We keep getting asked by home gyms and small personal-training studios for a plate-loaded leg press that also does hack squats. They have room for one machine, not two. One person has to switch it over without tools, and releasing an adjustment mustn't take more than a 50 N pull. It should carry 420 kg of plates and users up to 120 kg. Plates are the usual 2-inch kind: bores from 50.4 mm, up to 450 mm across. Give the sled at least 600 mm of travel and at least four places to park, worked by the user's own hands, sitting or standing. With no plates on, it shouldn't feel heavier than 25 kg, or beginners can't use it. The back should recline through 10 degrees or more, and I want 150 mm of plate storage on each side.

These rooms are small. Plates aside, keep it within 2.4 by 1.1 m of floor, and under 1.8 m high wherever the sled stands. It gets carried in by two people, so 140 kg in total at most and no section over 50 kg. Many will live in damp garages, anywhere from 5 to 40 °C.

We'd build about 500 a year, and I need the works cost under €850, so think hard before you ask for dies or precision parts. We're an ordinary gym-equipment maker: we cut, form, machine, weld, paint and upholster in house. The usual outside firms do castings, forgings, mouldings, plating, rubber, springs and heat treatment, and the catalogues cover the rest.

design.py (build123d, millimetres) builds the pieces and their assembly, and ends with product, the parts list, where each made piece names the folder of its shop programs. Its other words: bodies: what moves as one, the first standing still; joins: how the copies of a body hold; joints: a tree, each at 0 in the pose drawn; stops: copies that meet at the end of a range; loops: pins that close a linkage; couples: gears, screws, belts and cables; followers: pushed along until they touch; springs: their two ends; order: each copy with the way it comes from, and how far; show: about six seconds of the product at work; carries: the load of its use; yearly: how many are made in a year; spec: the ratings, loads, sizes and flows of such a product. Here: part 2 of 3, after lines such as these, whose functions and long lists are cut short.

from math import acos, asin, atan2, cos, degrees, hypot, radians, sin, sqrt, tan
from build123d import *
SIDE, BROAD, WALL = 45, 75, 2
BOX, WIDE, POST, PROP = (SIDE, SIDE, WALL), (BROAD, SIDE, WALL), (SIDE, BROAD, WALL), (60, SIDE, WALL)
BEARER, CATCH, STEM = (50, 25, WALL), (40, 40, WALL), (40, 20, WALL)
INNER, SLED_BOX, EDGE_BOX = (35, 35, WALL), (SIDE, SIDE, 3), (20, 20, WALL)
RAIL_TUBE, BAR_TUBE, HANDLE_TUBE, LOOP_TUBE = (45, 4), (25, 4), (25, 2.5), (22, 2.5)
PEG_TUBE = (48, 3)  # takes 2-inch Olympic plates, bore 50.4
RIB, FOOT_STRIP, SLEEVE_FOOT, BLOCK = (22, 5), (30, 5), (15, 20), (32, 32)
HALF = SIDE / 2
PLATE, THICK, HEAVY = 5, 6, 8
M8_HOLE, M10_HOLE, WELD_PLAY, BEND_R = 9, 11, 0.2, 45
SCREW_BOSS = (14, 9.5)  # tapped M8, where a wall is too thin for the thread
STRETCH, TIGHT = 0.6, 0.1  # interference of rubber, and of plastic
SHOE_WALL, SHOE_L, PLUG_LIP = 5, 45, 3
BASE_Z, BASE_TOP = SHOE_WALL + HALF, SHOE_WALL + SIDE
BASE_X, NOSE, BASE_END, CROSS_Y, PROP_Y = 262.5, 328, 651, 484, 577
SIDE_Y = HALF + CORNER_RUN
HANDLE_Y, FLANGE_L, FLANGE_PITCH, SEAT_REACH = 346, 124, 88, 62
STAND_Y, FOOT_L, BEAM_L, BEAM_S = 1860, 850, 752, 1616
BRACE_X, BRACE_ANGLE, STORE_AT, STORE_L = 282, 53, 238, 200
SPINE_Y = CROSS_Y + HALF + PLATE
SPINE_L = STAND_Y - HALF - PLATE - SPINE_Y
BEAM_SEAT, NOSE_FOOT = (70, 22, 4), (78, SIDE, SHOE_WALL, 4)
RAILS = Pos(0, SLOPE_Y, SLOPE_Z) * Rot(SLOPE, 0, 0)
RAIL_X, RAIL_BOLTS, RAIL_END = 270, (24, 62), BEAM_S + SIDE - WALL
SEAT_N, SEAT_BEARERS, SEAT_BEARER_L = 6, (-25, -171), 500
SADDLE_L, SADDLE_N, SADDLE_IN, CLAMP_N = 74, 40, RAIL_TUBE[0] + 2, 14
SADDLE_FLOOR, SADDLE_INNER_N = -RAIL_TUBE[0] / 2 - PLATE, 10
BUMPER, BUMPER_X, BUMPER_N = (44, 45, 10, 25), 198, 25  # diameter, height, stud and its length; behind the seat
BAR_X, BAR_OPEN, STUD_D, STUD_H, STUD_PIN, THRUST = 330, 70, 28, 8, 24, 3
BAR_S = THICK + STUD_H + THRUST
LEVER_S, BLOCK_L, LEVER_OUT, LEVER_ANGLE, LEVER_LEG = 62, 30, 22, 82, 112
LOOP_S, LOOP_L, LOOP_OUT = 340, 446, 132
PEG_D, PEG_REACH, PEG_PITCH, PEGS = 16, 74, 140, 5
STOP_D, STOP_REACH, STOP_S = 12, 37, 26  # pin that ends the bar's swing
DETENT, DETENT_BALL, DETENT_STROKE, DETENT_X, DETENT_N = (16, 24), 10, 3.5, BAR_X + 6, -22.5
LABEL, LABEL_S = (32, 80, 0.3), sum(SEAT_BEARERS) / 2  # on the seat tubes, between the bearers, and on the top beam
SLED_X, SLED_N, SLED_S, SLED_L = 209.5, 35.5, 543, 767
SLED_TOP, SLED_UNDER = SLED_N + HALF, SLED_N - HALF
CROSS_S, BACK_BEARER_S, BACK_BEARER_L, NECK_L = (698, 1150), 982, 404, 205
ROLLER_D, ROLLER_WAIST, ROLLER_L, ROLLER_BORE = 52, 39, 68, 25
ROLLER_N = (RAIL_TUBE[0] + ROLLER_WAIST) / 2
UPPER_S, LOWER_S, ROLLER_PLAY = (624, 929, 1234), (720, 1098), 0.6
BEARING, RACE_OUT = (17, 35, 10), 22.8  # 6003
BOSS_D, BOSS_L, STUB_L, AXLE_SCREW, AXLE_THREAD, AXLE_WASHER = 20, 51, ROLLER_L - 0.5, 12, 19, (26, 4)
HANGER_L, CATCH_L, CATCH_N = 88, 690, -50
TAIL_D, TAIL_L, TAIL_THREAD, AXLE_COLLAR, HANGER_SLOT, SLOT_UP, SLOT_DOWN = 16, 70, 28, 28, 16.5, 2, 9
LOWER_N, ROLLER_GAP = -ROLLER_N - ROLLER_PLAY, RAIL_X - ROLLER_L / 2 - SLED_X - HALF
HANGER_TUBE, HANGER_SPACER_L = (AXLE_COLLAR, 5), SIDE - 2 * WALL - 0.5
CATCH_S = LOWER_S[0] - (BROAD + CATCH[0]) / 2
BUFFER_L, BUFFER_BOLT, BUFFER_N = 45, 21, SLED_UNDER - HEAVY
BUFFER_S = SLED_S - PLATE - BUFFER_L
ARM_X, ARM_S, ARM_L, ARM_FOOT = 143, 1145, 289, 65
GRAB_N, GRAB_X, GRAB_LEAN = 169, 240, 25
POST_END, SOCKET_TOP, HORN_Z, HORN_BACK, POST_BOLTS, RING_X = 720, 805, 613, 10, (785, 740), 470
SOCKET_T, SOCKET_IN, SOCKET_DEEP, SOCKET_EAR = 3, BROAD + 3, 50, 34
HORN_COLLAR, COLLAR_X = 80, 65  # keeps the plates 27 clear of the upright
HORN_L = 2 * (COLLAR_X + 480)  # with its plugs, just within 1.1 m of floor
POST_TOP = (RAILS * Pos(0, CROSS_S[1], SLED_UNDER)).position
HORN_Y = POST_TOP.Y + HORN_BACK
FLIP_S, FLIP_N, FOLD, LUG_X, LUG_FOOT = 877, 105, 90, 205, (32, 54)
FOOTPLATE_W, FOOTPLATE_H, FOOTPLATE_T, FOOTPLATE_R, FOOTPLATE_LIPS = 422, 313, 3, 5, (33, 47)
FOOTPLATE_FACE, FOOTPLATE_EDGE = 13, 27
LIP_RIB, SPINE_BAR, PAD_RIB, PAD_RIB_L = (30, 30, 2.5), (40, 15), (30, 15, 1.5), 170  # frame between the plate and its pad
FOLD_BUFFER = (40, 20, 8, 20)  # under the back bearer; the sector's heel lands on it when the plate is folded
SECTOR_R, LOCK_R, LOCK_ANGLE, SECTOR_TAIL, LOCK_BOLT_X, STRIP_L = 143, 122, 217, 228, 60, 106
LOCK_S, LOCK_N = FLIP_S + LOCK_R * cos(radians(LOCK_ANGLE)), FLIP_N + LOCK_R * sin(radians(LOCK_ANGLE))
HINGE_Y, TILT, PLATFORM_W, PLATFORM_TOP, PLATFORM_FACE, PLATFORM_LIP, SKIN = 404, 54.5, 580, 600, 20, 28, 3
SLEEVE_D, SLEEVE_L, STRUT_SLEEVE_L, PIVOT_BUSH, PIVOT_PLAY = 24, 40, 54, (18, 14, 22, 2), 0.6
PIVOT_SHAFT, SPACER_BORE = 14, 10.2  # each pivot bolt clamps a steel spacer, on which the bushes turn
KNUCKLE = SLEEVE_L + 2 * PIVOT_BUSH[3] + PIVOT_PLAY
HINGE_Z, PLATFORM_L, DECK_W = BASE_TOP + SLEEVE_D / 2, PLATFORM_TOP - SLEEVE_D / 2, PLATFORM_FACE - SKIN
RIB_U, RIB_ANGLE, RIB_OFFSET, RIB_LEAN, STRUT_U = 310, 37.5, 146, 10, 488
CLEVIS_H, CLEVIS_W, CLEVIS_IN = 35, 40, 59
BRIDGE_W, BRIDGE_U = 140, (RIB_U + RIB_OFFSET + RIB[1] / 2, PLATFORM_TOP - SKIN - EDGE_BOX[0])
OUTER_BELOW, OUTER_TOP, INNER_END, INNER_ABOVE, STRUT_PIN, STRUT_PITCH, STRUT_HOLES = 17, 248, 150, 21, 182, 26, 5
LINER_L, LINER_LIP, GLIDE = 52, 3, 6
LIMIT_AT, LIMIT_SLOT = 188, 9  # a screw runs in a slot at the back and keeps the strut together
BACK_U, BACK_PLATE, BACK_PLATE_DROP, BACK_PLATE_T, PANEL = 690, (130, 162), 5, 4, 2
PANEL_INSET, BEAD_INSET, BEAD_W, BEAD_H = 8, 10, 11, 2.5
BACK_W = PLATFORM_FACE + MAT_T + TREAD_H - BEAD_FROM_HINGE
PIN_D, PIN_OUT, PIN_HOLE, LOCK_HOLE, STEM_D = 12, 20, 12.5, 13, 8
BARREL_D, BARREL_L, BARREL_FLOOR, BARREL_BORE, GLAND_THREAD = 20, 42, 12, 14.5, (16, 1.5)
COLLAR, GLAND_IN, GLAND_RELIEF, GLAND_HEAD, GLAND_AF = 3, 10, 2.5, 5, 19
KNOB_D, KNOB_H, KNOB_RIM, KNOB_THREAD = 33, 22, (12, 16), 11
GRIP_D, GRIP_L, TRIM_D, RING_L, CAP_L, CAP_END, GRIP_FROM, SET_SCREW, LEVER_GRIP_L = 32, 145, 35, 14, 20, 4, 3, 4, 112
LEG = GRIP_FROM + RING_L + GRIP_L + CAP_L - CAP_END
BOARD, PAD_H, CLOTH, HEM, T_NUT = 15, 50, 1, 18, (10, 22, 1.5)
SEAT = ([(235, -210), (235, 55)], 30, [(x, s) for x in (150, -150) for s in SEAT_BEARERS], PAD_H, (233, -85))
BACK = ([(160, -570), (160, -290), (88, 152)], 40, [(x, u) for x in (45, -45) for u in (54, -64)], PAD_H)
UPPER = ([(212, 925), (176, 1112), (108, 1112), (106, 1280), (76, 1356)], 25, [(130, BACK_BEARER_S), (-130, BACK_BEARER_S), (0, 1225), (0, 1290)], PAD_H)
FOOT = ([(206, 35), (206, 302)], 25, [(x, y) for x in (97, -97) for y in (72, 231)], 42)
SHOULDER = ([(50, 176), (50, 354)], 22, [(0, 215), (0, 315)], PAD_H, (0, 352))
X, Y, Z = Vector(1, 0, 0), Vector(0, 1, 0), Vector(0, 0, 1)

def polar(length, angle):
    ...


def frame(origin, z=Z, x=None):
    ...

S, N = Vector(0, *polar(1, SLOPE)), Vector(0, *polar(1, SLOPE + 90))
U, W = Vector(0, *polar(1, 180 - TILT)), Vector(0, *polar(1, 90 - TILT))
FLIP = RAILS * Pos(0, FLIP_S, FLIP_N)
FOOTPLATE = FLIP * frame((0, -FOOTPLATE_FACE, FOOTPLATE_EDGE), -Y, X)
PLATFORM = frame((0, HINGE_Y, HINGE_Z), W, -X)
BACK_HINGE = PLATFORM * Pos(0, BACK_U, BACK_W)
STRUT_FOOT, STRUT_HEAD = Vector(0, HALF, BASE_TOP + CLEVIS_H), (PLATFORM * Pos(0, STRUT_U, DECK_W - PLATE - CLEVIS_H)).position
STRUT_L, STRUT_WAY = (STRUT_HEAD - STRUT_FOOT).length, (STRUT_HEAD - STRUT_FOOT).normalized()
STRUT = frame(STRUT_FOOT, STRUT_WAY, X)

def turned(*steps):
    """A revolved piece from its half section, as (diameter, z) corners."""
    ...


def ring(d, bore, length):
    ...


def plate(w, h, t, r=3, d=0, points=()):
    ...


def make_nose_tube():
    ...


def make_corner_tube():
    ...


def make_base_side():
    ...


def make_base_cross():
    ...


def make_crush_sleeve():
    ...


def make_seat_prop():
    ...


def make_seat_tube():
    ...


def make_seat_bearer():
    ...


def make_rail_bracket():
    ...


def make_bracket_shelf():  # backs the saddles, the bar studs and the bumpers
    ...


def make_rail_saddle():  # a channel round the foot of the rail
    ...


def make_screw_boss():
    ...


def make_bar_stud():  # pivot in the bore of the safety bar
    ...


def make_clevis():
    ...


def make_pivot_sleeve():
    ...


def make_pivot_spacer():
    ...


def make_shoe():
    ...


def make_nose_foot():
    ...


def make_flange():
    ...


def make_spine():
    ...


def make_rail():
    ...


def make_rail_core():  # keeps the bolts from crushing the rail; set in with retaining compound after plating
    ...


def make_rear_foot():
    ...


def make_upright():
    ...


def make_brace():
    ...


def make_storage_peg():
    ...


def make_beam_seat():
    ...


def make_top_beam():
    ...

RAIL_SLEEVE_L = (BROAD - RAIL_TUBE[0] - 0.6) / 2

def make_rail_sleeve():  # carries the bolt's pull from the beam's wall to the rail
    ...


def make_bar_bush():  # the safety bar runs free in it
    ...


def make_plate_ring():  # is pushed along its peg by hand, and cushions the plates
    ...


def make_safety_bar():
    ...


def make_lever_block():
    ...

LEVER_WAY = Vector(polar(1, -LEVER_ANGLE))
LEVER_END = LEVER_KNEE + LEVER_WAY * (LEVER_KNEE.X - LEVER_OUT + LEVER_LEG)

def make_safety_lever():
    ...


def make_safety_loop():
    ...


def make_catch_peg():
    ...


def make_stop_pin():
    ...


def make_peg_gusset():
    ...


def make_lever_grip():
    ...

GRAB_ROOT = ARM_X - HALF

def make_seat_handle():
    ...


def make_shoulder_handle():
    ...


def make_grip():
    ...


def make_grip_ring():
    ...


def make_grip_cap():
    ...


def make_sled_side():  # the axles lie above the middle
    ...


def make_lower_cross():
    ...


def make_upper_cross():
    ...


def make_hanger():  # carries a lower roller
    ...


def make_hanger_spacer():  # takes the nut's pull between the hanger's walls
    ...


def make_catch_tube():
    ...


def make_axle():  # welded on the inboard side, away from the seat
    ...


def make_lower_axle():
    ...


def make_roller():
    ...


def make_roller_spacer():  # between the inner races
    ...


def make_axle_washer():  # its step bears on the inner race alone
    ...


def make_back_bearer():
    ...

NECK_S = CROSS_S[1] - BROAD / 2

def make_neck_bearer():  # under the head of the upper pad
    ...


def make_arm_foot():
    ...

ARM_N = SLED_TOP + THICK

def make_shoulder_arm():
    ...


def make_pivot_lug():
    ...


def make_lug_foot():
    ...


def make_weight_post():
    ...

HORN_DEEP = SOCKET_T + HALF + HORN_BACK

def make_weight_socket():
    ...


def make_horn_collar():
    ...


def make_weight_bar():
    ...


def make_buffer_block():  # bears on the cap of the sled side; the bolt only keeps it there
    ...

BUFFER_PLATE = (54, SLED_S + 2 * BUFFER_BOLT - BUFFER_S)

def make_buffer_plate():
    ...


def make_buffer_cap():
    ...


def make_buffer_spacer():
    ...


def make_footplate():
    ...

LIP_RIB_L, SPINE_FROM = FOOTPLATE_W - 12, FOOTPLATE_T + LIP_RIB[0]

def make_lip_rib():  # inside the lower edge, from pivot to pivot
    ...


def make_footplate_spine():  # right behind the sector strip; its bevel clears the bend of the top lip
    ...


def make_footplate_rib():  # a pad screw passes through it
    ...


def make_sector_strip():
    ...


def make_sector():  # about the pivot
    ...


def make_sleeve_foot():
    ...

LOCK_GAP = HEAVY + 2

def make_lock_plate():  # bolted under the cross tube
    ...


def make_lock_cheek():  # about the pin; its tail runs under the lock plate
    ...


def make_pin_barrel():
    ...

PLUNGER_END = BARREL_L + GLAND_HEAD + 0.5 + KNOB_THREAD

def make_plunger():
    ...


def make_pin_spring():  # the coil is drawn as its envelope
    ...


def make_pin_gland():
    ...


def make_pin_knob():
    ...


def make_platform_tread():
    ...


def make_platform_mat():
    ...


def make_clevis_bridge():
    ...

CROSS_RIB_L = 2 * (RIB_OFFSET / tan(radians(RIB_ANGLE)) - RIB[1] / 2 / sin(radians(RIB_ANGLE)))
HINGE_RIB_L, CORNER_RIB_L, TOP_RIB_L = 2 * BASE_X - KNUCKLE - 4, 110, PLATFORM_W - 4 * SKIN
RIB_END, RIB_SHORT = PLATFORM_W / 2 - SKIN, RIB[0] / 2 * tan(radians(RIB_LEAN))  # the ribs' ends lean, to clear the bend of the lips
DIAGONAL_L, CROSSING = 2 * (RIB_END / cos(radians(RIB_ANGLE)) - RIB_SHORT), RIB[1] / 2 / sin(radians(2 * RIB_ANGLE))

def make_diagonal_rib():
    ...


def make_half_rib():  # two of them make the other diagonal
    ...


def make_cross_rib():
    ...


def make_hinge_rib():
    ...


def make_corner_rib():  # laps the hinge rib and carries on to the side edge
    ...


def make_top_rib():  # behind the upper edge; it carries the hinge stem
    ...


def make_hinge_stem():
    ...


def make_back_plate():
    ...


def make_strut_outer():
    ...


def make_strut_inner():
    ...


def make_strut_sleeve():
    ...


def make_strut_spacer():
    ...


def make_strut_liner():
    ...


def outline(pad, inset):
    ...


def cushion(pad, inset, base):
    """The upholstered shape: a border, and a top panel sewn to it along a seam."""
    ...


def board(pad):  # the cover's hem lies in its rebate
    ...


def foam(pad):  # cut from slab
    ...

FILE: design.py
def cover(pad):  # its hem is turned under the board
    with BuildPart() as p:
        add(cushion(pad, 0, 0))
        add(cushion(pad, CLOTH, CLOTH), mode=Mode.SUBTRACT)
        with BuildSketch():
            add(outline(pad, HEM))
        extrude(amount=CLOTH, mode=Mode.SUBTRACT)
    return p.part


def make_seat_board(): return board(SEAT)
def make_seat_foam(): return foam(SEAT)
def make_seat_cover(): return cover(SEAT)
def make_back_board(): return board(BACK)
def make_back_foam(): return foam(BACK)
def make_back_cover(): return cover(BACK)

def make_upper_board(): return board(UPPER)
def make_upper_foam(): return foam(UPPER)
def make_upper_cover(): return cover(UPPER)
def make_footplate_board(): return board(FOOT)
def make_footplate_foam(): return foam(FOOT)
def make_footplate_cover(): return cover(FOOT)
def make_shoulder_board(): return board(SHOULDER)
def make_shoulder_foam(): return foam(SHOULDER)
def make_shoulder_cover(): return cover(SHOULDER)


def bead(inset):
    """The ridge round the back panel; inset by the panel's thickness, it is the hollow under it."""
    edge = BEAD_INSET + inset * tan(radians(22.5))
    with BuildPart() as p:
        with BuildSketch(Plane.XY.offset(PANEL - inset)):
            add(outline(BACK, edge))
        extrude(amount=BEAD_H, taper=45)
        with BuildSketch(Plane.XY.offset(PANEL - inset + BEAD_H)):
            add(outline(BACK, 2 * BEAD_INSET + BEAD_W - edge - BEAD_H))
        extrude(amount=-BEAD_H, taper=45, mode=Mode.SUBTRACT)
    return p.part


def make_back_panel():
    with BuildPart() as p:
        with BuildSketch():
            add(outline(BACK, PANEL_INSET))
            with Locations(*BACK[2]):
                Circle(M8_HOLE / 2, mode=Mode.SUBTRACT)
        extrude(amount=PANEL)
        add(bead(0))
        add(bead(PANEL), mode=Mode.SUBTRACT)
    return p.part


# Bought parts

HEX = {8: (13, 5.3), 10: (16, 6.4)}
WASHER = {8: (16, 8.4, 1.6), 10: (20, 10.5, 2), 16: (30, 17, 3)}
BUTTON = {8: (14, 4.4, 5), 12: (21, 6.6, 8)}
NUT, THIN_NUT = {10: (16, 8.4, 3), 16: (24, 14.8, 4.8)}, (24, 8, 16)


def hexagon(af, high, bore=0):
    with BuildPart() as p:
        with BuildSketch():
            RegularPolygon(af / 2, 6, major_radius=False)
        extrude(amount=high)
        add(turned((bore, 0), (af, 0), (1.2 * af, 0.07 * af), (1.2 * af, high - 0.07 * af), (af, high), (bore, high)), mode=Mode.INTERSECT)
    return p.part


def shank(d, length):
    return turned((0, 0), (d, 0), (d, 0.6 - length), (d - 1.2, -length), (0, -length))


def make_bolt(d, length):
    with BuildPart() as p:
        add([hexagon(*HEX[d]), shank(d, length)])
    return p.part


def make_button_screw(d, length):
    head, high, key = BUTTON[d]
    with BuildPart() as p:
        with BuildSketch(Plane.XZ):
            with BuildLine():
                Polyline((0.6 * key, high), (0, high), (0, 0), (head / 2, 0), (head / 2, 0.15 * high))
                RadiusArc((head / 2, 0.15 * high), (0.6 * key, high), -0.6 * head)
            make_face()
        revolve(axis=Axis.Z)
        with BuildSketch(Plane.XY.offset(high)):
            RegularPolygon(key / 2, 6, major_radius=False)
        extrude(amount=-0.6 * high, mode=Mode.SUBTRACT)
        add(shank(d, length))
    return p.part


def make_lock_nut(d):
    af, high, collar = NUT[d]
    with BuildPart() as p:
        add([hexagon(af, high, d), turned((d, high), (0.94 * af, high), (0.8 * af, high + collar), (d, high + collar))])
    return p.part


def make_bumper(d, high, stud, length):
    with BuildPart() as p:
        add([turned((0, 0), (d, 0), (d, high - 1), (d - 2, high), (0, high)), shank(stud, length)])
    return p.part


def make_detent_body():  # its spring is not drawn
    d, length = DETENT
    with BuildPart() as p:
        add(shank(d, length))
        Hole(DETENT_BALL / 2 + 0.05, DETENT_BALL + 1)
        with BuildSketch(Plane.XY.offset(-length)):
            RegularPolygon(4, 6, major_radius=False)
        extrude(amount=6, mode=Mode.SUBTRACT)
    return p.part


def make_plug(section, outside=None, lip=PLUG_LIP):
    w, h, wall = section
    with BuildPart() as p:
        add(plate(outside or w, outside or h, lip, 2 * wall))
        with BuildSketch():
            RectangleRounded(w - 2 * wall + TIGHT, h - 2 * wall + TIGHT, wall + TIGHT / 2)
            RectangleRounded(w - 4 * wall, h - 4 * wall, wall / 2, mode=Mode.SUBTRACT)
        extrude(amount=-8)
    return p.part


def make_round_plug():
    d, bore = PEG_TUBE[0], PEG_TUBE[0] - 2 * PEG_TUBE[1] + TIGHT
    return turned((0, 0), (bore - 4, 0), (bore - 4, -12), (bore, -12), (bore, 0), (d, 0), (d, PLUG_LIP - 1), (d - 2, PLUG_LIP), (0, PLUG_LIP))


def make_pivot_bush():
    d, length, flange, t = PIVOT_BUSH
    return turned((PIVOT_SHAFT, -length), (d + 0.04, -length), (d + 0.04, 0), (flange, 0), (flange, t), (PIVOT_SHAFT, t))


def make_inner_race():  # balls, cage and seals are not drawn
    with BuildPart() as p:
        add(ring(RACE_OUT, BEARING[0], BEARING[2]))
        chamfer(p.edges().filter_by(GeomType.CIRCLE).group_by(SortBy.RADIUS)[0], 0.3)
    return p.part


def make_t_nut():  # its four prongs are not drawn
    barrel, flange, t = T_NUT
    return turned((8, 2 - BOARD), (barrel, 2 - BOARD), (barrel, 0), (flange, 0), (flange, t), (8, t))


# Where each copy sits, how it is held and when it goes in

PLACES, BODIES, JOINS, ORDER, UNITS = {}, {}, [], [], []


def both(origin, z=Z, x=X, on=Location()):
    """A place on the right, and its twin on the left."""
    return [on * frame(*[Vector(k * v.X, v.Y, v.Z) for v in map(Vector, (origin, z, x))]) for k in (1, -1)]


def across(length, y, z, x=Y, on=Location()):
    """The place of a length that lies across the middle."""
    return [on * frame((-length / 2, y, z), X, x)]


def shifted(places, z, flip=False):
    return [at * Pos(0, 0, z) * Rot(180 * flip, 0, 0) for at in places]


def ends(places, length):
    return shifted(places, 0, True) + shifted(places, length)


def steps():
    return UNITS[-1]["steps"] if UNITS else ORDER


def fit(piece, places, way=None, travel=150, body=None, **held):
    """Puts copies in from 'way' (mirrored on the left; else along their own z), each joined to its partner in the lists of 'held'."""
    names, ways = [], {}
    for i, at in enumerate(places):
        PLACES.setdefault(piece, []).append(at)
        names.append(f"{piece}-{len(PLACES[piece])}")
        BODIES.setdefault(body[i % len(body)] if body else BODY, []).append(names[-1])
        v = Plane(at).z_dir if way is None else Vector(way.X if at.position.X >= 0 else -way.X, way.Y, way.Z)
        ways.setdefault(tuple(round(c, 6) for c in v), []).append(names[-1])
    steps().extend({"put": group, "from": list(v), "travel": travel} for v, group in ways.items())
    for how, partners in held.items():
        for others in partners:
            JOINS.extend([names[i % len(names)], others[i % len(others)], how] for i in range(max(len(names), len(others))))
    return names


def begin(name, body=None):
    """Starts a unit that is built aside."""
    global BODY
    BODY = body or BODY
    UNITS.append({"group": name, "steps": []})


def finish(way, travel=150, **more):
    """Puts the unit in."""
    unit = UNITS.pop()
    steps().extend([unit, {"put": ["@" + unit["group"]], "from": list(way), "travel": travel, **more}])


def bolted(size, places, grip=None, kind="Bolt"):
    """Bolts with washers; with a grip, a washer and a lock nut on the far side."""
    d, length = size
    t = WASHER[d][2]
    fit(f"Washer M{d}", places, travel=10 if grip else 50)
    fit(f"{kind} M{d}x{length}", shifted(places, t), travel=length + (5 if grip else 50))
    if grip:
        fit(f"Washer M{d}", shifted(places, -grip, True), travel=25)
        fit("Lock nut", shifted(places, -grip - t, True), travel=22)


def sleeved(tubes, places):
    """Crush sleeves in the tubes under the places, welded and dressed flush."""
    fit("Crush sleeve", shifted(places, -SIDE), travel=60, weld=[tubes])


def bushed(sleeves, places, body, length=SLEEVE_L, spacer="Pivot spacer", span=KNUCKLE):
    """Two bushes in each sleeve, and through them the spacer that is clamped to 'body'."""
    for end in shifted(places, 0, True), shifted(places, length):
        fit("Pivot bush", end, travel=18, press=[sleeves])
    fit(spacer, shifted(places, (length - span) / 2), travel=span + 2, body=[body])


def gripped(handles, places):
    """Ring, grip and cap along the legs of handles."""
    cap = GRIP_FROM + RING_L + GRIP_L
    fit("Grip ring", shifted(places, GRIP_FROM), travel=LEG)
    fit("Grip", shifted(places, GRIP_FROM + RING_L), travel=LEG, press=[handles])
    fit("Grip cap", shifted(places, cap), travel=30)
    fit("Set screw M4x5", [at * frame((HANDLE_TUBE[0] / 2 + 5, 0, z + RING_L / 2), X) for at in places for z in (GRIP_FROM, cap)], travel=10)

def upholstered(name, pad, at, way, travel=100, side=""):
    # The cover is drawn over the foam, and its hem glued and stapled under the board; the staples are not drawn
    begin(f"{name} pad {side}".strip())
    wood = fit(f"{name} board", [at])
    fit("T-nut", [at * Pos(x, y, BOARD) for x, y in pad[2]], travel=20, press=[wood])
    filling = fit(f"{name} foam", [at], glue=[wood])
    fit(f"{name} cover", [at], glue=[wood, filling])
    if pad is BACK:
        fit("Back panel", [at * Rot(0, 180, 0)], -W, glue=[wood])
    finish(way, travel)


def screws(pad, at, under):
    return [at * frame((x, y, -under), -Z) for x, y in pad[2]]


def pull_pin(at, body):
    """A cartridge that is built on the bench, and screwed into its barrel by the gland."""
    begin(f"{body} cartridge")
    fit("Plunger", [at], travel=60, body=[body])
    fit("Pin spring", shifted([at], BARREL_FLOOR + COLLAR), travel=60)
    fit("Pin gland", shifted([at], BARREL_L), travel=40)
    fit("Pin knob", shifted([at], PLUNGER_END - KNOB_THREAD), travel=20, body=[body])
    finish(Plane(at).z_dir, BARREL_L + PIN_OUT + 5)


# All welds are MIG, made in a jig before coating; the stainless weight bar takes 309 filler.
begin("base", "frame")
nose = fit("Nose tube", across(NOSE, HALF, BASE_Z, -Y), Z)
corners = fit("Corner tube", both((NOSE / 2, HALF, BASE_Z), (1, 1, 0), (1, -1, 0)), Z, weld=[nose])
sides = fit("Base side", both((BASE_X, SIDE_Y, BASE_Z), Y), Z, weld=[corners])
sleeved(sides, [at for k in (1, -1) for at in both((BASE_X + HALF, HANDLE_Y + k * FLANGE_PITCH / 2, BASE_Z), X, Y)])
front_bolts = both((FLANGE_PITCH / 2, CROSS_Y - HALF, BASE_Z), -Y)
sleeved(fit("Base cross", across(2 * BASE_X - SIDE, CROSS_Y, BASE_Z), Z, weld=[sides]), front_bolts)
hinge_at = both((BASE_X - SLEEVE_L / 2, HINGE_Y, HINGE_Z), X, Y)
hinges = fit("Pivot sleeve", hinge_at, Z, weld=[sides])
props = fit("Seat prop", both((BASE_X, PROP_Y, BASE_TOP), Z, Y), weld=[sides])
seat_tubes = fit("Seat tube", both((BASE_X, 0, SEAT_N), -Y, Z, RAILS), Z, weld=[sides, props])

bracket = fit("Rail bracket", [RAILS * frame((0, 0, 0), Y, -X)], weld=[seat_tubes])
SEAT_AT = RAILS * Pos(0, 0, SEAT_N + BROAD / 2 + BEARER[1])
bearer_at = [across(SEAT_BEARER_L, s, -BEARER[1] / 2, -Y, SEAT_AT) for s in SEAT_BEARERS]
bearers = fit("Seat bearer", bearer_at[0], N, weld=[seat_tubes, bracket]) + fit("Seat bearer", bearer_at[1], N, weld=[seat_tubes])
stud_at = both((BAR_X, THICK, 0), Y, X, RAILS)
fit("Bar stud", stud_at, weld=[bracket])
shelf = fit("Bracket shelf", [RAILS * Pos(0, THICK, SADDLE_FLOOR - THICK)], S, weld=[bracket])
saddles = fit("Rail saddle", both((RAIL_X, THICK + SADDLE_L / 2, SADDLE_FLOOR), on=RAILS), S, weld=[bracket, shelf])
clamp_at = both((RAIL_X, THICK + SADDLE_L / 2, CLAMP_N), X, Y, RAILS)
fit("Screw boss", shifted(clamp_at, SADDLE_IN / 2), travel=20, weld=[saddles])
fit("Clevis", [Pos(0, HALF, BASE_TOP)], weld=[nose])
finish(Z)
bushed(hinges, hinge_at, "frame")
bumper_at = both((BUMPER_X, THICK, BUMPER_N), Y, X, RAILS)
fit("Buffer pad", bumper_at, travel=40)
fit("Washer M10", shifted(bumper_at, -THICK, True), travel=25)
fit("Lock nut", shifted(bumper_at, -THICK - WASHER[10][2], True), travel=25)
fit("Shoe", both((BASE_X, BASE_END + SHOE_WALL, BASE_Z), Y), travel=60, press=[sides])
fit("Nose foot", [Pos(0, HALF, 0)], -Y, glue=[nose])
fit("Bearer plug", ends(bearer_at[0] + bearer_at[1], SEAT_BEARER_L), travel=20, press=[bearers])
fit("Bar label", both((BASE_X, LABEL_S, SEAT_N + BROAD / 2), on=RAILS), glue=[seat_tubes])

begin("spine")
spine_at = [frame((0, SPINE_Y, BASE_Z), Y, X)]
spine = fit("Spine", spine_at, Z)
fit("Flange", ends(spine_at, SPINE_L), weld=[spine])
finish(Y)
bolted((10, 70), front_bolts, SIDE + PLATE)

for side, at in zip(("right", "left"), both((RAIL_X, THICK, 0), Y, Z, RAILS)):
    begin(f"{side} rail")
    rail = fit("Rail", [at], N)
    fit("Rail core", [at], -S, glue=[rail])
    fit("Rail core", shifted([at], BEAM_S + HALF + RAIL_BOLTS[0] - 2 * THICK, True), S, glue=[rail])
    finish(N)
bolted((10, 80), [at for s in RAIL_BOLTS for at in both((RAIL_X, s, RAIL_TUBE[0] / 2), on=RAILS)], RAIL_TUBE[0] + PLATE + THICK)
fit("Set screw M8x12", shifted(clamp_at, sqrt((RAIL_TUBE[0] / 2) ** 2 - (CLAMP_N - 3.4) ** 2) + 12), travel=15)
fit("Thrust washer", shifted(stud_at, STUD_H), travel=40)

begin("sled", "sled")
cross = fit("Lower cross", across(2 * SLED_X - SIDE, CROSS_S[0], SLED_N, on=RAILS), N)
side_at = both((SLED_X, SLED_S, SLED_N), Y, Z, RAILS)
sides = fit("Sled side", side_at, X, weld=[cross])
sleeved(cross, both((LOCK_BOLT_X, CROSS_S[0], SLED_TOP), on=RAILS))
buffer_bolts = both((SLED_X, SLED_S + BUFFER_BOLT, SLED_TOP), on=RAILS)
sleeved(sides, buffer_bolts)
fit("Buffer cap", shifted(side_at, 0, True), travel=20, weld=[sides])
cross = fit("Upper cross", across(2 * SLED_X - SIDE, CROSS_S[1], SLED_N, on=RAILS), N, weld=[sides])
hanger_at = [at for s in LOWER_S for at in both((SLED_X, s, SLED_UNDER), -Z, Y, RAILS)]
hangers = fit("Hanger", hanger_at, weld=[sides])
upper_at = [at for s in UPPER_S for at in both((RAIL_X - ROLLER_L / 2, s, ROLLER_N), X, Y, RAILS)]
lower_at = [at for s in LOWER_S for at in both((RAIL_X - ROLLER_L / 2, s, LOWER_N), X, Y, RAILS)]
fit("Axle", upper_at, travel=60, weld=[sides])
catch_at = across(CATCH_L, CATCH_S, CATCH_N, on=RAILS)
catch = fit("Catch tube", catch_at, -N, weld=[hangers[:2]])
post_bolts = [frame((0, POST_TOP.Y + HALF, z), Y) for z in POST_BOLTS]
sleeved(fit("Weight post", [frame((0, POST_TOP.Y, POST_END), Z, Y)], -Z, weld=[cross]), post_bolts)
UPPER_AT = RAILS * Pos(0, 0, SLED_TOP + BEARER[1])
back_at, neck_at = across(BACK_BEARER_L, BACK_BEARER_S, -BEARER[1] / 2, -Y, UPPER_AT), [UPPER_AT * frame((0, NECK_S, -BEARER[1] / 2), Y, X)]
bearers = fit("Back bearer", back_at, N, weld=[sides]) + fit("Neck bearer", neck_at, N, weld=[cross])
fold_at = [RAILS * frame((0, BACK_BEARER_S, SLED_TOP), -Z, X)]
fit("Screw boss", shifted(fold_at, -SCREW_BOSS[1]), travel=20, weld=[bearers[:1]])
feet = fit("Lug foot", both((LUG_X + HEAVY - 2, FLIP_S + 7, SLED_TOP), on=RAILS), weld=[sides])
fit("Pivot lug", [FLIP * frame((x, 0, 0), X, Y) for x in (LUG_X, -LUG_X - HEAVY)], N, weld=[feet])
feet = fit("Arm foot", both((ARM_X, ARM_S, SLED_TOP), on=RAILS), weld=[cross])
arm_at = [RAILS * Pos(k * ARM_X, ARM_S, ARM_N) for k in (1, -1)]
arms = fit("Shoulder arm", arm_at, weld=[feet])
lean = Vector(0, *polar(1, 90 - GRAB_LEAN))
handles = fit("Shoulder handle", [RAILS * frame((k * GRAB_ROOT, ARM_S, GRAB_N), (X * k).cross(lean), X * k) for k in (1, -1)], X, weld=[arms])
gripped(handles, both(Vector(GRAB_X, ARM_S, GRAB_N) + lean * BEND_R, lean, X, RAILS))
fit("Sled plug", shifted(side_at, SLED_L), travel=20, press=[sides])
fit("Fold buffer", fold_at, travel=30)
fit("Hanger spacer", shifted(lower_at, -ROLLER_GAP - (SIDE + HANGER_SPACER_L) / 2), -N, 60)
fit("Lower axle", lower_at, travel=TAIL_L + 5)
fit("Washer M16", shifted(lower_at, -ROLLER_GAP - SIDE, True), travel=30)
fit("Lock nut M16", shifted(lower_at, -ROLLER_GAP - SIDE - WASHER[16][2], True), travel=30)
fit("Square plug", shifted(arm_at, ARM_L), travel=20, press=[arms])
fit("Wide plug", shifted(hanger_at, HANGER_L), travel=20, press=[hangers])
fit("Catch plug", ends(catch_at, CATCH_L), travel=20, press=[catch])
fit("Bearer plug", ends(back_at, BACK_BEARER_L) + ends(neck_at, NECK_L), travel=20, press=[sorted(bearers * 2)])
ROLLERS = upper_at + lower_at
for i, at in enumerate(ROLLERS, 1):
    begin(f"roller {i}")
    roller = fit("Roller", [at], body=[f"roller {i}"])
    for seat in at * frame((0, 0, BEARING[2]), -Z), at * Pos(0, 0, ROLLER_L - BEARING[2]):
        outer = fit("Bearing outer", [seat], travel=20, body=[f"roller {i}"], press=[roller])
        fit("Bearing inner", [seat], travel=20)
        steps()[-1]["put"] += steps().pop(-2)["put"]
        if len(PLACES["Bearing outer"]) % 2:
            fit("Roller spacer", shifted([at], BEARING[2]), travel=70)
    finish(Plane(at).z_dir, 80)
fit("Axle washer", shifted(ROLLERS, ROLLER_L), travel=10)
fit("Axle screw", shifted(ROLLERS, ROLLER_L + AXLE_WASHER[1]), travel=25)
for k in (1, -1):
    begin(f"buffer {k}")
    sole = fit("Buffer plate", [RAILS * Pos(k * SLED_X, BUFFER_S + BUFFER_PLATE[1] / 2, BUFFER_N - HEAVY)])
    block_at = [RAILS * frame((k * SLED_X, BUFFER_S, BUFFER_N + HALF), Y, X)]
    block = fit("Buffer block", block_at, N, weld=[sole])
    fit("Buffer cap", shifted(block_at, 0, True), travel=20, weld=[block])
    fit("Buffer spacer", [RAILS * Pos(k * SLED_X, SLED_S + BUFFER_BOLT, BUFFER_N)], weld=[sole])
    finish(-N, 90)
bolted((10, 80), buffer_bolts, SIDE + 2 * HEAVY)
begin("lock")
sole = fit("Lock plate", [RAILS * Pos(0, CROSS_S[0], SLED_UNDER - HEAVY)])
cheeks = fit("Lock cheek", [RAILS * frame((x, LOCK_S, LOCK_N), X, Y) for x in (LOCK_GAP / 2, -LOCK_GAP / 2 - PLATE)], S, weld=[sole])
LOCK_PIN = RAILS * frame((LOCK_GAP / 2 + PLATE, LOCK_S, LOCK_N), X, Y)
fit("Pin barrel", [LOCK_PIN], weld=[cheeks[:1]])
finish(S, 80)
bolted((10, 70), both((LOCK_BOLT_X, CROSS_S[0], SLED_UNDER - HEAVY), -Z, X, RAILS), SIDE + HEAVY)
upholstered("Upper", UPPER, UPPER_AT, N, 350)
bolted((8, 16), screws(UPPER, UPPER_AT, WALL))
for k, side in (1, "right"), (-1, "left"):
    at = RAILS * frame((k * ARM_X, ARM_S - HALF, 0), -Y, X)
    upholstered("Shoulder", SHOULDER, at, -S, side=side)
    bolted((8, 16), screws(SHOULDER, at, WALL))
finish(S, RAIL_END - BUFFER_S + 25)

# The stop pin meets the side of the rail saddle when the bar is open.
STOP_TURN = degrees(acos((RAIL_X + SADDLE_IN / 2 + PLATE - BAR_X) / hypot(STOP_REACH, STOP_D / 2 - 1)) - atan2(STOP_D / 2 - 1, STOP_REACH)) - BAR_OPEN
for k, side in (1, "right"), (-1, "left"):
    begin(f"{side} bar", f"{side} bar")
    axis, out = RAILS * Pos(k * BAR_X, 0, 0), X * k
    bar = fit("Safety bar", [axis * frame((0, BAR_S, 0), Y)], N)
    block = fit("Lever block", [axis * frame((0, LEVER_S - BLOCK_L / 2, 0), Y, X)], -S, 80, weld=[bar])
    lever_at = axis * frame((k * BLOCK[0] / 2, LEVER_S, 0), Z * k, out)
    lever = fit("Safety lever", [lever_at], X, weld=[block])
    peg_s = [CATCH_S - (CATCH[0] + PEG_D) / 2 + (i - PEGS // 2) * PEG_PITCH for i in range(PEGS)]
    pegs = fit("Catch peg", [axis * frame((0, s, 0), -Z, Y) for s in peg_s], weld=[bar])
    fit("Peg gusset", [axis * frame((-THICK / 2, s - PEG_D / 2, -BAR_TUBE[0] / 2), X, -Y) for s in peg_s], -N, weld=[bar, pegs])
    fit("Safety loop", [axis * frame((0, LOOP_S, 0), Z * k, out)], X, weld=[bar])
    dx, dn = polar(1, STOP_TURN)
    fit("Stop pin", [axis * frame((0, STOP_S, 0), (k * dx, 0, dn), Y)], weld=[bar])
    fit("Lever grip", [lever_at * frame(LEVER_END - LEVER_WAY * (LEVER_GRIP_L - CAP_END), LEVER_WAY)], travel=120, press=[lever])
    finish(S, 30, path=[list(S * 30), list(N * 300)], turn={"at": list(axis.position), "axis": list(S * -k), "angle": BAR_OPEN - 10})
BODY = "frame"
detent_at = both((DETENT_X, LEVER_S, DETENT_N), on=RAILS)
for side, at in zip(("right", "left"), detent_at):
    fit("Detent body", [at], -N, 30)
    fit("Detent ball", shifted([at], DETENT_STROKE - DETENT_BALL / 2), -N, 30, body=[f"{side} detent"])
    steps()[-1]["put"] += steps().pop(-2)["put"]
fit("Thin nut M16", shifted(detent_at, SADDLE_FLOOR - THICK - DETENT_N, True), travel=20)

begin("stand", "frame")
foot_at = across(FOOT_L, STAND_Y, BASE_Z)
foot = fit("Rear foot", foot_at, Z)
rear_bolts = both((FLANGE_PITCH / 2, STAND_Y + HALF, BASE_Z), Y)
sleeved(foot, rear_bolts)
upright = fit("Upright", [frame((0, STAND_Y, BASE_TOP), Z, Y)], weld=[foot])
(dx, dz) = polar(1, BRACE_ANGLE)
brace_at = both((BRACE_X, STAND_Y, BASE_TOP), (-dx, 0, dz), (dz, 0, dx))
braces = fit("Brace", brace_at, Y, weld=[foot, upright])
store_at = [at * frame((HALF, 0, STORE_AT), X) for at in brace_at]
pegs = fit("Storage peg", store_at, weld=[braces])
seat = fit("Beam seat", across(BROAD, BEAM_S - BEAM_SEAT[2], -BROAD / 2 - BEAM_SEAT[2], on=RAILS), N, weld=[upright])
beam_at = across(BEAM_L, BEAM_S + HALF, 0, Z, RAILS)
beam = fit("Top beam", beam_at, N, weld=[seat])
for k in (1, -1):
    fit("Rail sleeve", both((RAIL_X, BEAM_S + HALF, k * (BROAD / 2 - RAIL_SLEEVE_L)), Z * k, X, RAILS), travel=30, weld=[beam])
fit("Shoe", shifted(ends(foot_at, FOOT_L), SHOE_WALL), travel=60, press=[foot])
fit("Wide plug", ends(beam_at, BEAM_L), travel=20, press=[beam])
fit("Plate ring", shifted(store_at, 4), travel=STORE_L + 10, press=[pegs])
fit("Round plug", shifted(store_at, STORE_L), travel=20, press=[pegs])
fit("Bar bush", both((BAR_X, BEAM_S, 0), -Y, X, RAILS), travel=30, snap=[beam])
fit("Bar label", both((BAR_X, BEAM_S + HALF, BROAD / 2), Z, Y, RAILS), glue=[beam])
finish(S, 100)
bolted((10, 70), rear_bolts, SIDE + PLATE)
bolted((10, 100), both((RAIL_X, BEAM_S + HALF, BROAD / 2), on=RAILS), BROAD)

begin("weight carrier", "sled")
socket = fit("Weight socket", [frame((0, HORN_Y - HORN_DEEP, HORN_Z), Y, -X)])
horn_at = across(HORN_L, HORN_Y, HORN_Z)
horn = fit("Weight bar", horn_at, travel=HORN_L, weld=[socket])
fit("Horn collar", both((COLLAR_X - PLATE, HORN_Y, HORN_Z), X, Y), travel=HORN_L / 2, weld=[horn])
fit("Round plug", ends(horn_at, HORN_L), travel=20, press=[horn])
ring_at = both((RING_X, HORN_Y, HORN_Z), X, Y)
fit("Plate ring", ring_at, travel=90, body=["right ring", "left ring"])
finish(-Z, 100)
bolted((10, 70), post_bolts, SIDE + SOCKET_T)

begin("footplate", "footplate")
tread = fit("Footplate", [FOOTPLATE])
rib = fit("Lip rib", across(LIP_RIB_L, FOOTPLATE_T + LIP_RIB[0] / 2, -FOOTPLATE_T - LIP_RIB[1] / 2, on=FOOTPLATE), S, weld=[tread])
BEHIND = FOOTPLATE * Pos(0, 0, -FOOTPLATE_T - SPINE_BAR[1] / 2)
spine = fit("Footplate spine", [BEHIND * frame((0, SPINE_FROM, 0), Y, -X)], S, weld=[tread, rib])
fit("Footplate rib", [at for _, y in FOOT[2][:2] for at in both((SPINE_BAR[0] / 2, y, 0), X, Y, BEHIND)], S, weld=[tread, spine])
strip = fit("Sector strip", [FOOTPLATE * frame((0, FOOTPLATE_R + FOOTPLATE_T, FOOT_STRIP[1] / 2), Y, X)], -S, weld=[tread])
fit("Sector", [FLIP * frame((-HEAVY / 2, 0, 0), X, Y)], -S, weld=[strip])
SLEEVE_X = LUG_X - (KNUCKLE + SLEEVE_L) / 2
feet = fit("Sleeve foot", both((SLEEVE_X + 4, 5, FOOTPLATE_EDGE - SLEEVE_FOOT[0] / 2), X, Z, FLIP), -N, weld=[tread])
sleeve_at = both((SLEEVE_X, 0, 0), X, Y, FLIP)
bushed(fit("Pivot sleeve", sleeve_at, -N, weld=[feet]), sleeve_at, "sled")
FOOT_AT = FOOTPLATE * frame((0, 0, -FOOTPLATE_T - PAD_RIB[1]), -Z, -X)
upholstered("Footplate", FOOT, FOOT_AT, S)
bolted((8, 35), screws(FOOT, FOOT_AT, FOOTPLATE_T + PAD_RIB[1]), kind="Button screw")
finish(N, 300)
BODY = "sled"
bolted((10, 70), both((LUG_X + HEAVY, 0, 0), X, Y, FLIP), HEAVY + KNUCKLE, "Pivot bolt")
pull_pin(LOCK_PIN, "lock pin")

BODY = "frame"

upholstered("Seat", SEAT, SEAT_AT, N)
bolted((8, 16), screws(SEAT, SEAT_AT, WALL))

begin("platform", "platform")
tread_at = [PLATFORM * Pos(0, SLEEVE_D / 2, PLATFORM_FACE)]
tread = fit("Platform tread", tread_at)
RIBS = PLATFORM * Pos(0, RIB_U, DECK_W - RIB[0] / 2)
diagonal = fit("Diagonal rib", across(DIAGONAL_L, 0, 0, on=RIBS * Rot(0, 0, RIB_ANGLE)), -W, weld=[tread])
for k in (-1, 1):
    half = fit("Half rib", [RIBS * Rot(0, 0, 90 + 90 * k - RIB_ANGLE) * frame((CROSSING, 0, 0), X, Y)], -W, weld=[tread, diagonal])
    cross = fit("Cross rib", across(CROSS_RIB_L, k * RIB_OFFSET, 0, Y * k, RIBS), -W, weld=[tread, diagonal, half])
rib = fit("Hinge rib", across(HINGE_RIB_L, (SLEEVE_D + RIB[1]) / 2 - RIB_U, 0, on=RIBS), -W, weld=[tread])
fit("Corner rib", [RIBS * frame((k * (RIB_END - RIB_SHORT), SLEEVE_D / 2 + 1.5 * RIB[1] - RIB_U, 0), X * -k, Y * -k) for k in (1, -1)], -W, weld=[rib, tread])

top = fit("Top rib", across(TOP_RIB_L, PLATFORM_TOP - SKIN - EDGE_BOX[0] / 2, DECK_W - EDGE_BOX[1] / 2, on=PLATFORM), -W, weld=[tread])
bridge = fit("Clevis bridge", [PLATFORM * Pos(0, sum(BRIDGE_U) / 2, DECK_W - PLATE)], -W, weld=[tread, cross, top])
fit("Clevis", [PLATFORM * frame((0, STRUT_U, DECK_W - PLATE), -Z, X)], weld=[bridge])
sleeve_at = shifted(hinge_at, -KNUCKLE)
sleeves = fit("Pivot sleeve", sleeve_at, -U, weld=[rib])
stem = fit("Hinge stem", [PLATFORM * frame((0, PLATFORM_TOP, BACK_W), Y, X)], weld=[tread])
middle_at = across(SLEEVE_L, 0, 0, on=BACK_HINGE)
middle = fit("Pivot sleeve", middle_at, U, weld=[stem])
bushed(sleeves, sleeve_at, "frame")
bushed(middle, middle_at, "back rest")
fit("Platform mat", tread_at, glue=[tread])
finish(U, 100)
BODY = "frame"
bolted((10, 110), both((BASE_X + KNUCKLE / 2, HINGE_Y, HINGE_Z), X, Y), 2 * KNUCKLE, "Pivot bolt")
for k, side in (1, "right"), (-1, "left"):
    begin(f"{side} seat handle")
    root = Vector(k * (BASE_X + HALF), HANDLE_Y, BASE_Z)
    flange_at = frame(root, X * k, Y)
    flange = fit("Flange", [flange_at])
    handle = fit("Seat handle", [frame(root + X * k * PLATE, N * k, X * k)], X, weld=[flange])
    gripped(handle, [frame(root + X * k * (PLATE + SEAT_REACH) + S * BEND_R, S, X * k)])
    finish(X * k)
    bolted((10, 70), [flange_at * Pos(x, 0, PLATE) for x in (FLANGE_PITCH / 2, -FLANGE_PITCH / 2)], SIDE + PLATE)

begin("strut", "strut")
outer = fit("Strut outer", shifted([STRUT], -OUTER_BELOW))
low_at, high_at = across(STRUT_SLEEVE_L, 0, 0, on=STRUT), across(STRUT_SLEEVE_L, 0, STRUT_L, on=STRUT)
sleeve = fit("Strut sleeve", low_at, travel=60, weld=[outer])
STRUT_LOCK = STRUT * frame((HALF, 0, STRUT_PIN), X, Y)
fit("Pin barrel", [STRUT_LOCK], weld=[outer])
limit_at = [STRUT * frame((0, HALF - WALL, LIMIT_AT), Y)]
fit("Screw boss", limit_at, weld=[outer])
bushed(sleeve, low_at, "frame", STRUT_SLEEVE_L, "Strut spacer", CLEVIS_IN)
begin("strut leg", "strut leg")
inner = fit("Strut inner", shifted([STRUT], INNER_END))
bushed(fit("Strut sleeve", high_at, travel=60, weld=[inner]), high_at, "platform", STRUT_SLEEVE_L, "Strut spacer", CLEVIS_IN)
fit("Strut plug", shifted([STRUT], STRUT_L + INNER_ABOVE), travel=20, press=[inner])
fit("Strut liner", shifted([STRUT], OUTER_TOP), -STRUT_WAY, body=["strut"], snap=[outer])
fit("Strut glide", shifted([STRUT], INNER_END, True), travel=20, press=[inner])
finish(STRUT_WAY)
BODY = "strut"
fit("Button screw M8x16", shifted(limit_at, SCREW_BOSS[1]), travel=20)
pull_pin(STRUT_LOCK, "strut pin")
finish(Vector(0, -1, 0), 150)
for BODY, at, out in ("frame", STRUT_FOOT, -X), ("platform", STRUT_HEAD, X):
    bolted((10, 90), [frame(at + out * (CLEVIS_IN / 2 + PLATE), out)], CLEVIS_IN + 2 * PLATE, "Pivot bolt")

begin("back rest", "back rest")
leaf = fit("Back plate", shifted([BACK_HINGE], SLEEVE_D / 2))
sleeve_at = both((KNUCKLE - SLEEVE_L / 2, 0, 0), X, Y, BACK_HINGE)
bushed(fit("Pivot sleeve", sleeve_at, -W, weld=[leaf]), sleeve_at, "back rest")
BACK_AT = BACK_HINGE * Pos(0, 0, SLEEVE_D / 2 + BACK_PLATE_T + PANEL)
upholstered("Back", BACK, BACK_AT, W)
bolted((8, 20), screws(BACK, BACK_AT, BACK_PLATE_T + PANEL))
finish(W, 100)
bolted((10, 150), [frame(BACK_HINGE.position + X * 1.5 * KNUCKLE, X)], 3 * KNUCKLE, "Pivot bolt")


def placed(name, piece):
    return [at * piece for at in PLACES[name]]


if __name__ == "__main__":
    assembly = Compound(children=[
        *placed("Nose tube", make_nose_tube()),  # Nose tube
        *placed("Corner tube", make_corner_tube()),  # Corner tube
        *placed("Base side", make_base_side()),  # Base side
        *placed("Crush sleeve", make_crush_sleeve()),  # Crush sleeve
        *placed("Base cross", make_base_cross()),  # Base cross
        *placed("Pivot sleeve", make_pivot_sleeve()),  # Pivot sleeve
        *placed("Pivot spacer", make_pivot_spacer()),  # Pivot spacer
        *placed("Seat prop", make_seat_prop()),  # Seat prop
        *placed("Seat tube", make_seat_tube()),  # Seat tube
        *placed("Rail bracket", make_rail_bracket()),  # Rail bracket
        *placed("Bracket shelf", make_bracket_shelf()),  # Bracket shelf
        *placed("Seat bearer", make_seat_bearer()),  # Seat bearer
        *placed("Rail saddle", make_rail_saddle()),  # Rail saddle
        *placed("Screw boss", make_screw_boss()),  # Screw boss
        *placed("Bar stud", make_bar_stud()),  # Bar stud
        *placed("Clevis", make_clevis()),  # Clevis
        *placed("Shoe", make_shoe()),  # Shoe
        *placed("Nose foot", make_nose_foot()),  # Nose foot
        *placed("Spine", make_spine()),  # Spine
        *placed("Flange", make_flange()),  # Flange
        *placed("Rail", make_rail()),  # Rail
        *placed("Rail core", make_rail_core()),  # Rail core
        *placed("Lower cross", make_lower_cross()),  # Lower cross
        *placed("Sled side", make_sled_side()),  # Sled side
        *placed("Upper cross", make_upper_cross()),  # Upper cross
        *placed("Hanger", make_hanger()),  # Hanger
        *placed("Axle", make_axle()),  # Axle
        *placed("Lower axle", make_lower_axle()),  # Lower axle
        *placed("Hanger spacer", make_hanger_spacer()),  # Hanger spacer
        *placed("Catch tube", make_catch_tube()),  # Catch tube
        *placed("Weight post", make_weight_post()),  # Weight post
        *placed("Back bearer", make_back_bearer()),  # Back bearer
        *placed("Neck bearer", make_neck_bearer()),  # Neck bearer
        *placed("Pivot lug", make_pivot_lug()),  # Pivot lug
        *placed("Lug foot", make_lug_foot()),  # Lug foot
        *placed("Arm foot", make_arm_foot()),  # Arm foot
        *placed("Shoulder arm", make_shoulder_arm()),  # Shoulder arm
        *placed("Shoulder handle", make_shoulder_handle()),  # Shoulder handle
        *placed("Grip ring", make_grip_ring()),  # Grip ring
        *placed("Grip", make_grip()),  # Grip
        *placed("Grip cap", make_grip_cap()),  # Grip cap
        *placed("Roller", make_roller()),  # Roller
        *placed("Roller spacer", make_roller_spacer()),  # Roller spacer
        *placed("Axle washer", make_axle_washer()),  # Axle washer
        *placed("Buffer plate", make_buffer_plate()),  # Buffer plate
        *placed("Buffer block", make_buffer_block()),  # Buffer block
        *placed("Buffer cap", make_buffer_cap()),  # Buffer cap
        *placed("Buffer spacer", make_buffer_spacer()),  # Buffer spacer
        *placed("Lock plate", make_lock_plate()),  # Lock plate
        *placed("Lock cheek", make_lock_cheek()),  # Lock cheek
        *placed("Pin barrel", make_pin_barrel()),  # Pin barrel
        *placed("Upper board", make_upper_board()),  # Upper board
        *placed("Upper foam", make_upper_foam()),  # Upper foam
        *placed("Upper cover", make_upper_cover()),  # Upper cover
        *placed("Shoulder board", make_shoulder_board()),  # Shoulder board
        *placed("Shoulder foam", make_shoulder_foam()),  # Shoulder foam
        *placed("Shoulder cover", make_shoulder_cover()),  # Shoulder cover
        *placed("Safety bar", make_safety_bar()),  # Safety bar
        *placed("Lever block", make_lever_block()),  # Lever block
        *placed("Safety lever", make_safety_lever()),  # Safety lever
        *placed("Catch peg", make_catch_peg()),  # Catch peg
        *placed("Peg gusset", make_peg_gusset()),  # Peg gusset
        *placed("Safety loop", make_safety_loop()),  # Safety loop
        *placed("Stop pin", make_stop_pin()),  # Stop pin
        *placed("Lever grip", make_lever_grip()),  # Lever grip
        *placed("Rear foot", make_rear_foot()),  # Rear foot
        *placed("Upright", make_upright()),  # Upright
        *placed("Brace", make_brace()),  # Brace
        *placed("Storage peg", make_storage_peg()),  # Storage peg
        *placed("Beam seat", make_beam_seat()),  # Beam seat
        *placed("Top beam", make_top_beam()),  # Top beam
        *placed("Rail sleeve", make_rail_sleeve()),  # Rail sleeve
        *placed("Plate ring", make_plate_ring()),  # Plate ring

        *placed("Bar bush", make_bar_bush()),  # Bar bush
        *placed("Weight bar", make_weight_bar()),  # Weight bar
        *placed("Weight socket", make_weight_socket()),  # Weight socket
        *placed("Horn collar", make_horn_collar()),  # Horn collar
        *placed("Footplate", make_footplate()),  # Footplate
        *placed("Lip rib", make_lip_rib()),  # Lip rib
        *placed("Footplate spine", make_footplate_spine()),  # Footplate spine
        *placed("Footplate rib", make_footplate_rib()),  # Footplate rib
        *placed("Sector strip", make_sector_strip()),  # Sector strip
        *placed("Sector", make_sector()),  # Sector
        *placed("Sleeve foot", make_sleeve_foot()),  # Sleeve foot
        *placed("Footplate board", make_footplate_board()),  # Footplate board

        *placed("Footplate foam", make_footplate_foam()),  # Footplate foam
        *placed("Footplate cover", make_footplate_cover()),  # Footplate cover
        *placed("Plunger", make_plunger()),  # Plunger
        *placed("Pin spring", make_pin_spring()),  # Pin spring
        *placed("Pin gland", make_pin_gland()),  # Pin gland
        *placed("Pin knob", make_pin_knob()),  # Pin knob
        *placed("Seat board", make_seat_board()),  # Seat board
        *placed("Seat foam", make_seat_foam()),  # Seat foam
        *placed("Seat cover", make_seat_cover()),  # Seat cover
        *placed("Platform tread", make_platform_tread()),  # Platform tread
        *placed("Diagonal rib", make_diagonal_rib()),  # Diagonal rib
        *placed("Half rib", make_half_rib()),  # Half rib
        *placed("Cross rib", make_cross_rib()),  # Cross rib
        *placed("Hinge rib", make_hinge_rib()),  # Hinge rib
        *placed("Corner rib", make_corner_rib()),  # Corner rib
        *placed("Top rib", make_top_rib()),  # Top rib
        *placed("Clevis bridge", make_clevis_bridge()),  # Clevis bridge
        *placed("Hinge stem", make_hinge_stem()),  # Hinge stem
        *placed("Seat handle", make_seat_handle()),  # Seat handle
        *placed("Strut outer", make_strut_outer()),  # Strut outer
        *placed("Strut sleeve", make_strut_sleeve()),  # Strut sleeve
        *placed("Strut spacer", make_strut_spacer()),  # Strut spacer
        *placed("Strut inner", make_strut_inner()),  # Strut inner
        *placed("Strut liner", make_strut_liner()),  # Strut liner
        *placed("Back plate", make_back_plate()),  # Back plate
        *placed("Back board", make_back_board()),  # Back board
        *placed("Back foam", make_back_foam()),  # Back foam
        *placed("Back cover", make_back_cover()),  # Back cover
        *placed("Back panel", make_back_panel()),  # Back panel
        *placed("Platform mat", make_platform_mat()),  # Platform mat
        *placed("Pivot bush", make_pivot_bush()),  # Pivot bush
        *placed("Bearer plug", make_plug(BEARER)),  # Bearer plug
        *placed("Washer M10", ring(*WASHER[10])),  # Washer M10
        *placed("Bolt M10x70", make_bolt(10, 70)),  # Bolt M10x70
        *placed("Lock nut", make_lock_nut(10)),  # Lock nut
        *placed("Set screw M8x12", shank(8, 12)),  # Set screw M8x12
        *placed("Thrust washer", ring(30, 17, THRUST)),  # Thrust washer
        *placed("Set screw M4x5", shank(SET_SCREW, 5)),  # Set screw M4x5
        *placed("Sled plug", make_plug(SLED_BOX)),  # Sled plug
        *placed("Square plug", make_plug(BOX)),  # Square plug
        *placed("Wide plug", make_plug(WIDE)),  # Wide plug
        *placed("Catch plug", make_plug(CATCH)),  # Catch plug
        *placed("Bearing outer", ring(BEARING[1], RACE_OUT + 0.2, BEARING[2])),  # Bearing outer
        *placed("Bearing inner", make_inner_race()),  # Bearing inner
        *placed("Axle screw", make_button_screw(AXLE_SCREW, 20)),  # Axle screw
        *placed("Bolt M10x80", make_bolt(10, 80)),  # Bolt M10x80
        *placed("T-nut", make_t_nut()),  # T-nut
        *placed("Washer M8", ring(*WASHER[8])),  # Washer M8
        *placed("Bolt M8x16", make_bolt(8, 16)),  # Bolt M8x16
        *placed("Round plug", make_round_plug()),  # Round plug
        *placed("Bolt M10x100", make_bolt(10, 100)),  # Bolt M10x100
        *placed("Button screw M8x35", make_button_screw(8, 35)),  # Button screw M8x35
        *placed("Pivot bolt M10x70", make_bolt(10, 70)),  # Pivot bolt M10x70
        *placed("Pivot bolt M10x110", make_bolt(10, 110)),  # Pivot bolt M10x110
        *placed("Strut plug", make_plug(INNER)),  # Strut plug
        *placed("Strut glide", make_plug(INNER, SIDE - 2 * WALL - 0.6, GLIDE)),  # Strut glide
        *placed("Button screw M8x16", make_button_screw(8, 16)),  # Button screw M8x16
        *placed("Pivot bolt M10x90", make_bolt(10, 90)),  # Pivot bolt M10x90
        *placed("Bolt M8x20", make_bolt(8, 20)),  # Bolt M8x20
        *placed("Pivot bolt M10x150", make_bolt(10, 150)),  # Pivot bolt M10x150
        *placed("Washer M16", ring(*WASHER[16])),  # Washer M16
        *placed("Lock nut M16", make_lock_nut(16)),  # Lock nut M16
        *placed("Buffer pad", make_bumper(*BUMPER)),  # Buffer pad
        *placed("Fold buffer", make_bumper(*FOLD_BUFFER)),  # Fold buffer
        *placed("Thin nut M16", hexagon(*THIN_NUT)),  # Thin nut M16
        *placed("Detent body", make_detent_body()),  # Detent body
        *placed("Detent ball", Sphere(DETENT_BALL / 2)),  # Detent ball
        *placed("Bar label", plate(*LABEL)),  # Bar label
    ])

STEEL, MILD, BLACK = "structural steel S355", "mild steel S235", "#1d1d1f paint"
PADS = ("Seat", "Back", "Upper", "Footplate", "Shoulder")
MADE = {  # material and finish of all but the black S355
    "Rail": (STEEL, "chrome"), "Rail core": ("aluminium 6061-T6", "aluminium"), "Lower axle": ("steel C45", "zinc steel"),
    "Weight bar": ("stainless steel 304", "chrome"),  # polished bright, not plated
    "Roller spacer": (MILD, "zinc steel"), "Hanger spacer": (STEEL, "zinc steel"), "Clevis": (MILD, BLACK),
    "Plunger": ("steel C45", "zinc steel"), "Pin spring": ("spring steel", "blackened steel"), "Back panel": ("ABS", "black plastic"),
    "Roller": ("acetal (POM)", "black plastic"), "Bar bush": ("PA6", "black plastic"),
    **dict.fromkeys(("Axle washer", "Pivot spacer", "Strut spacer"), ("free-cutting steel 11SMnPb30", "zinc steel")),
    **dict.fromkeys(("Pin gland", "Pin knob"), ("free-cutting steel 11SMnPb30", "chrome")),
    **dict.fromkeys(("Grip ring", "Grip cap"), ("aluminium 6061-T6", "aluminium")),
    **dict.fromkeys(("Nose foot", "Grip"), ("rubber", "black rubber")),
    **{f"{pad} board": ("plywood", "black paint") for pad in PADS},
    **{f"{pad} foam": ("foam", "grey foam") for pad in PADS},
    **{f"{pad} cover": ("fabric", "#202022 plastic") for pad in PADS}}
PLASTIC, RUBBER = {"finish": "black plastic", "material": "HDPE"}, {"finish": "black rubber", "material": "rubber"}
BOLT_STEEL = {"finish": "zinc steel", "material": "bolt steel 23MnB4"}
BALL_PLUNGER = {"bought": "spring ball plunger M16 x 24, stroke 3.5, 68 to 142 N", "finish": "blackened steel", "material": "steel C45"}
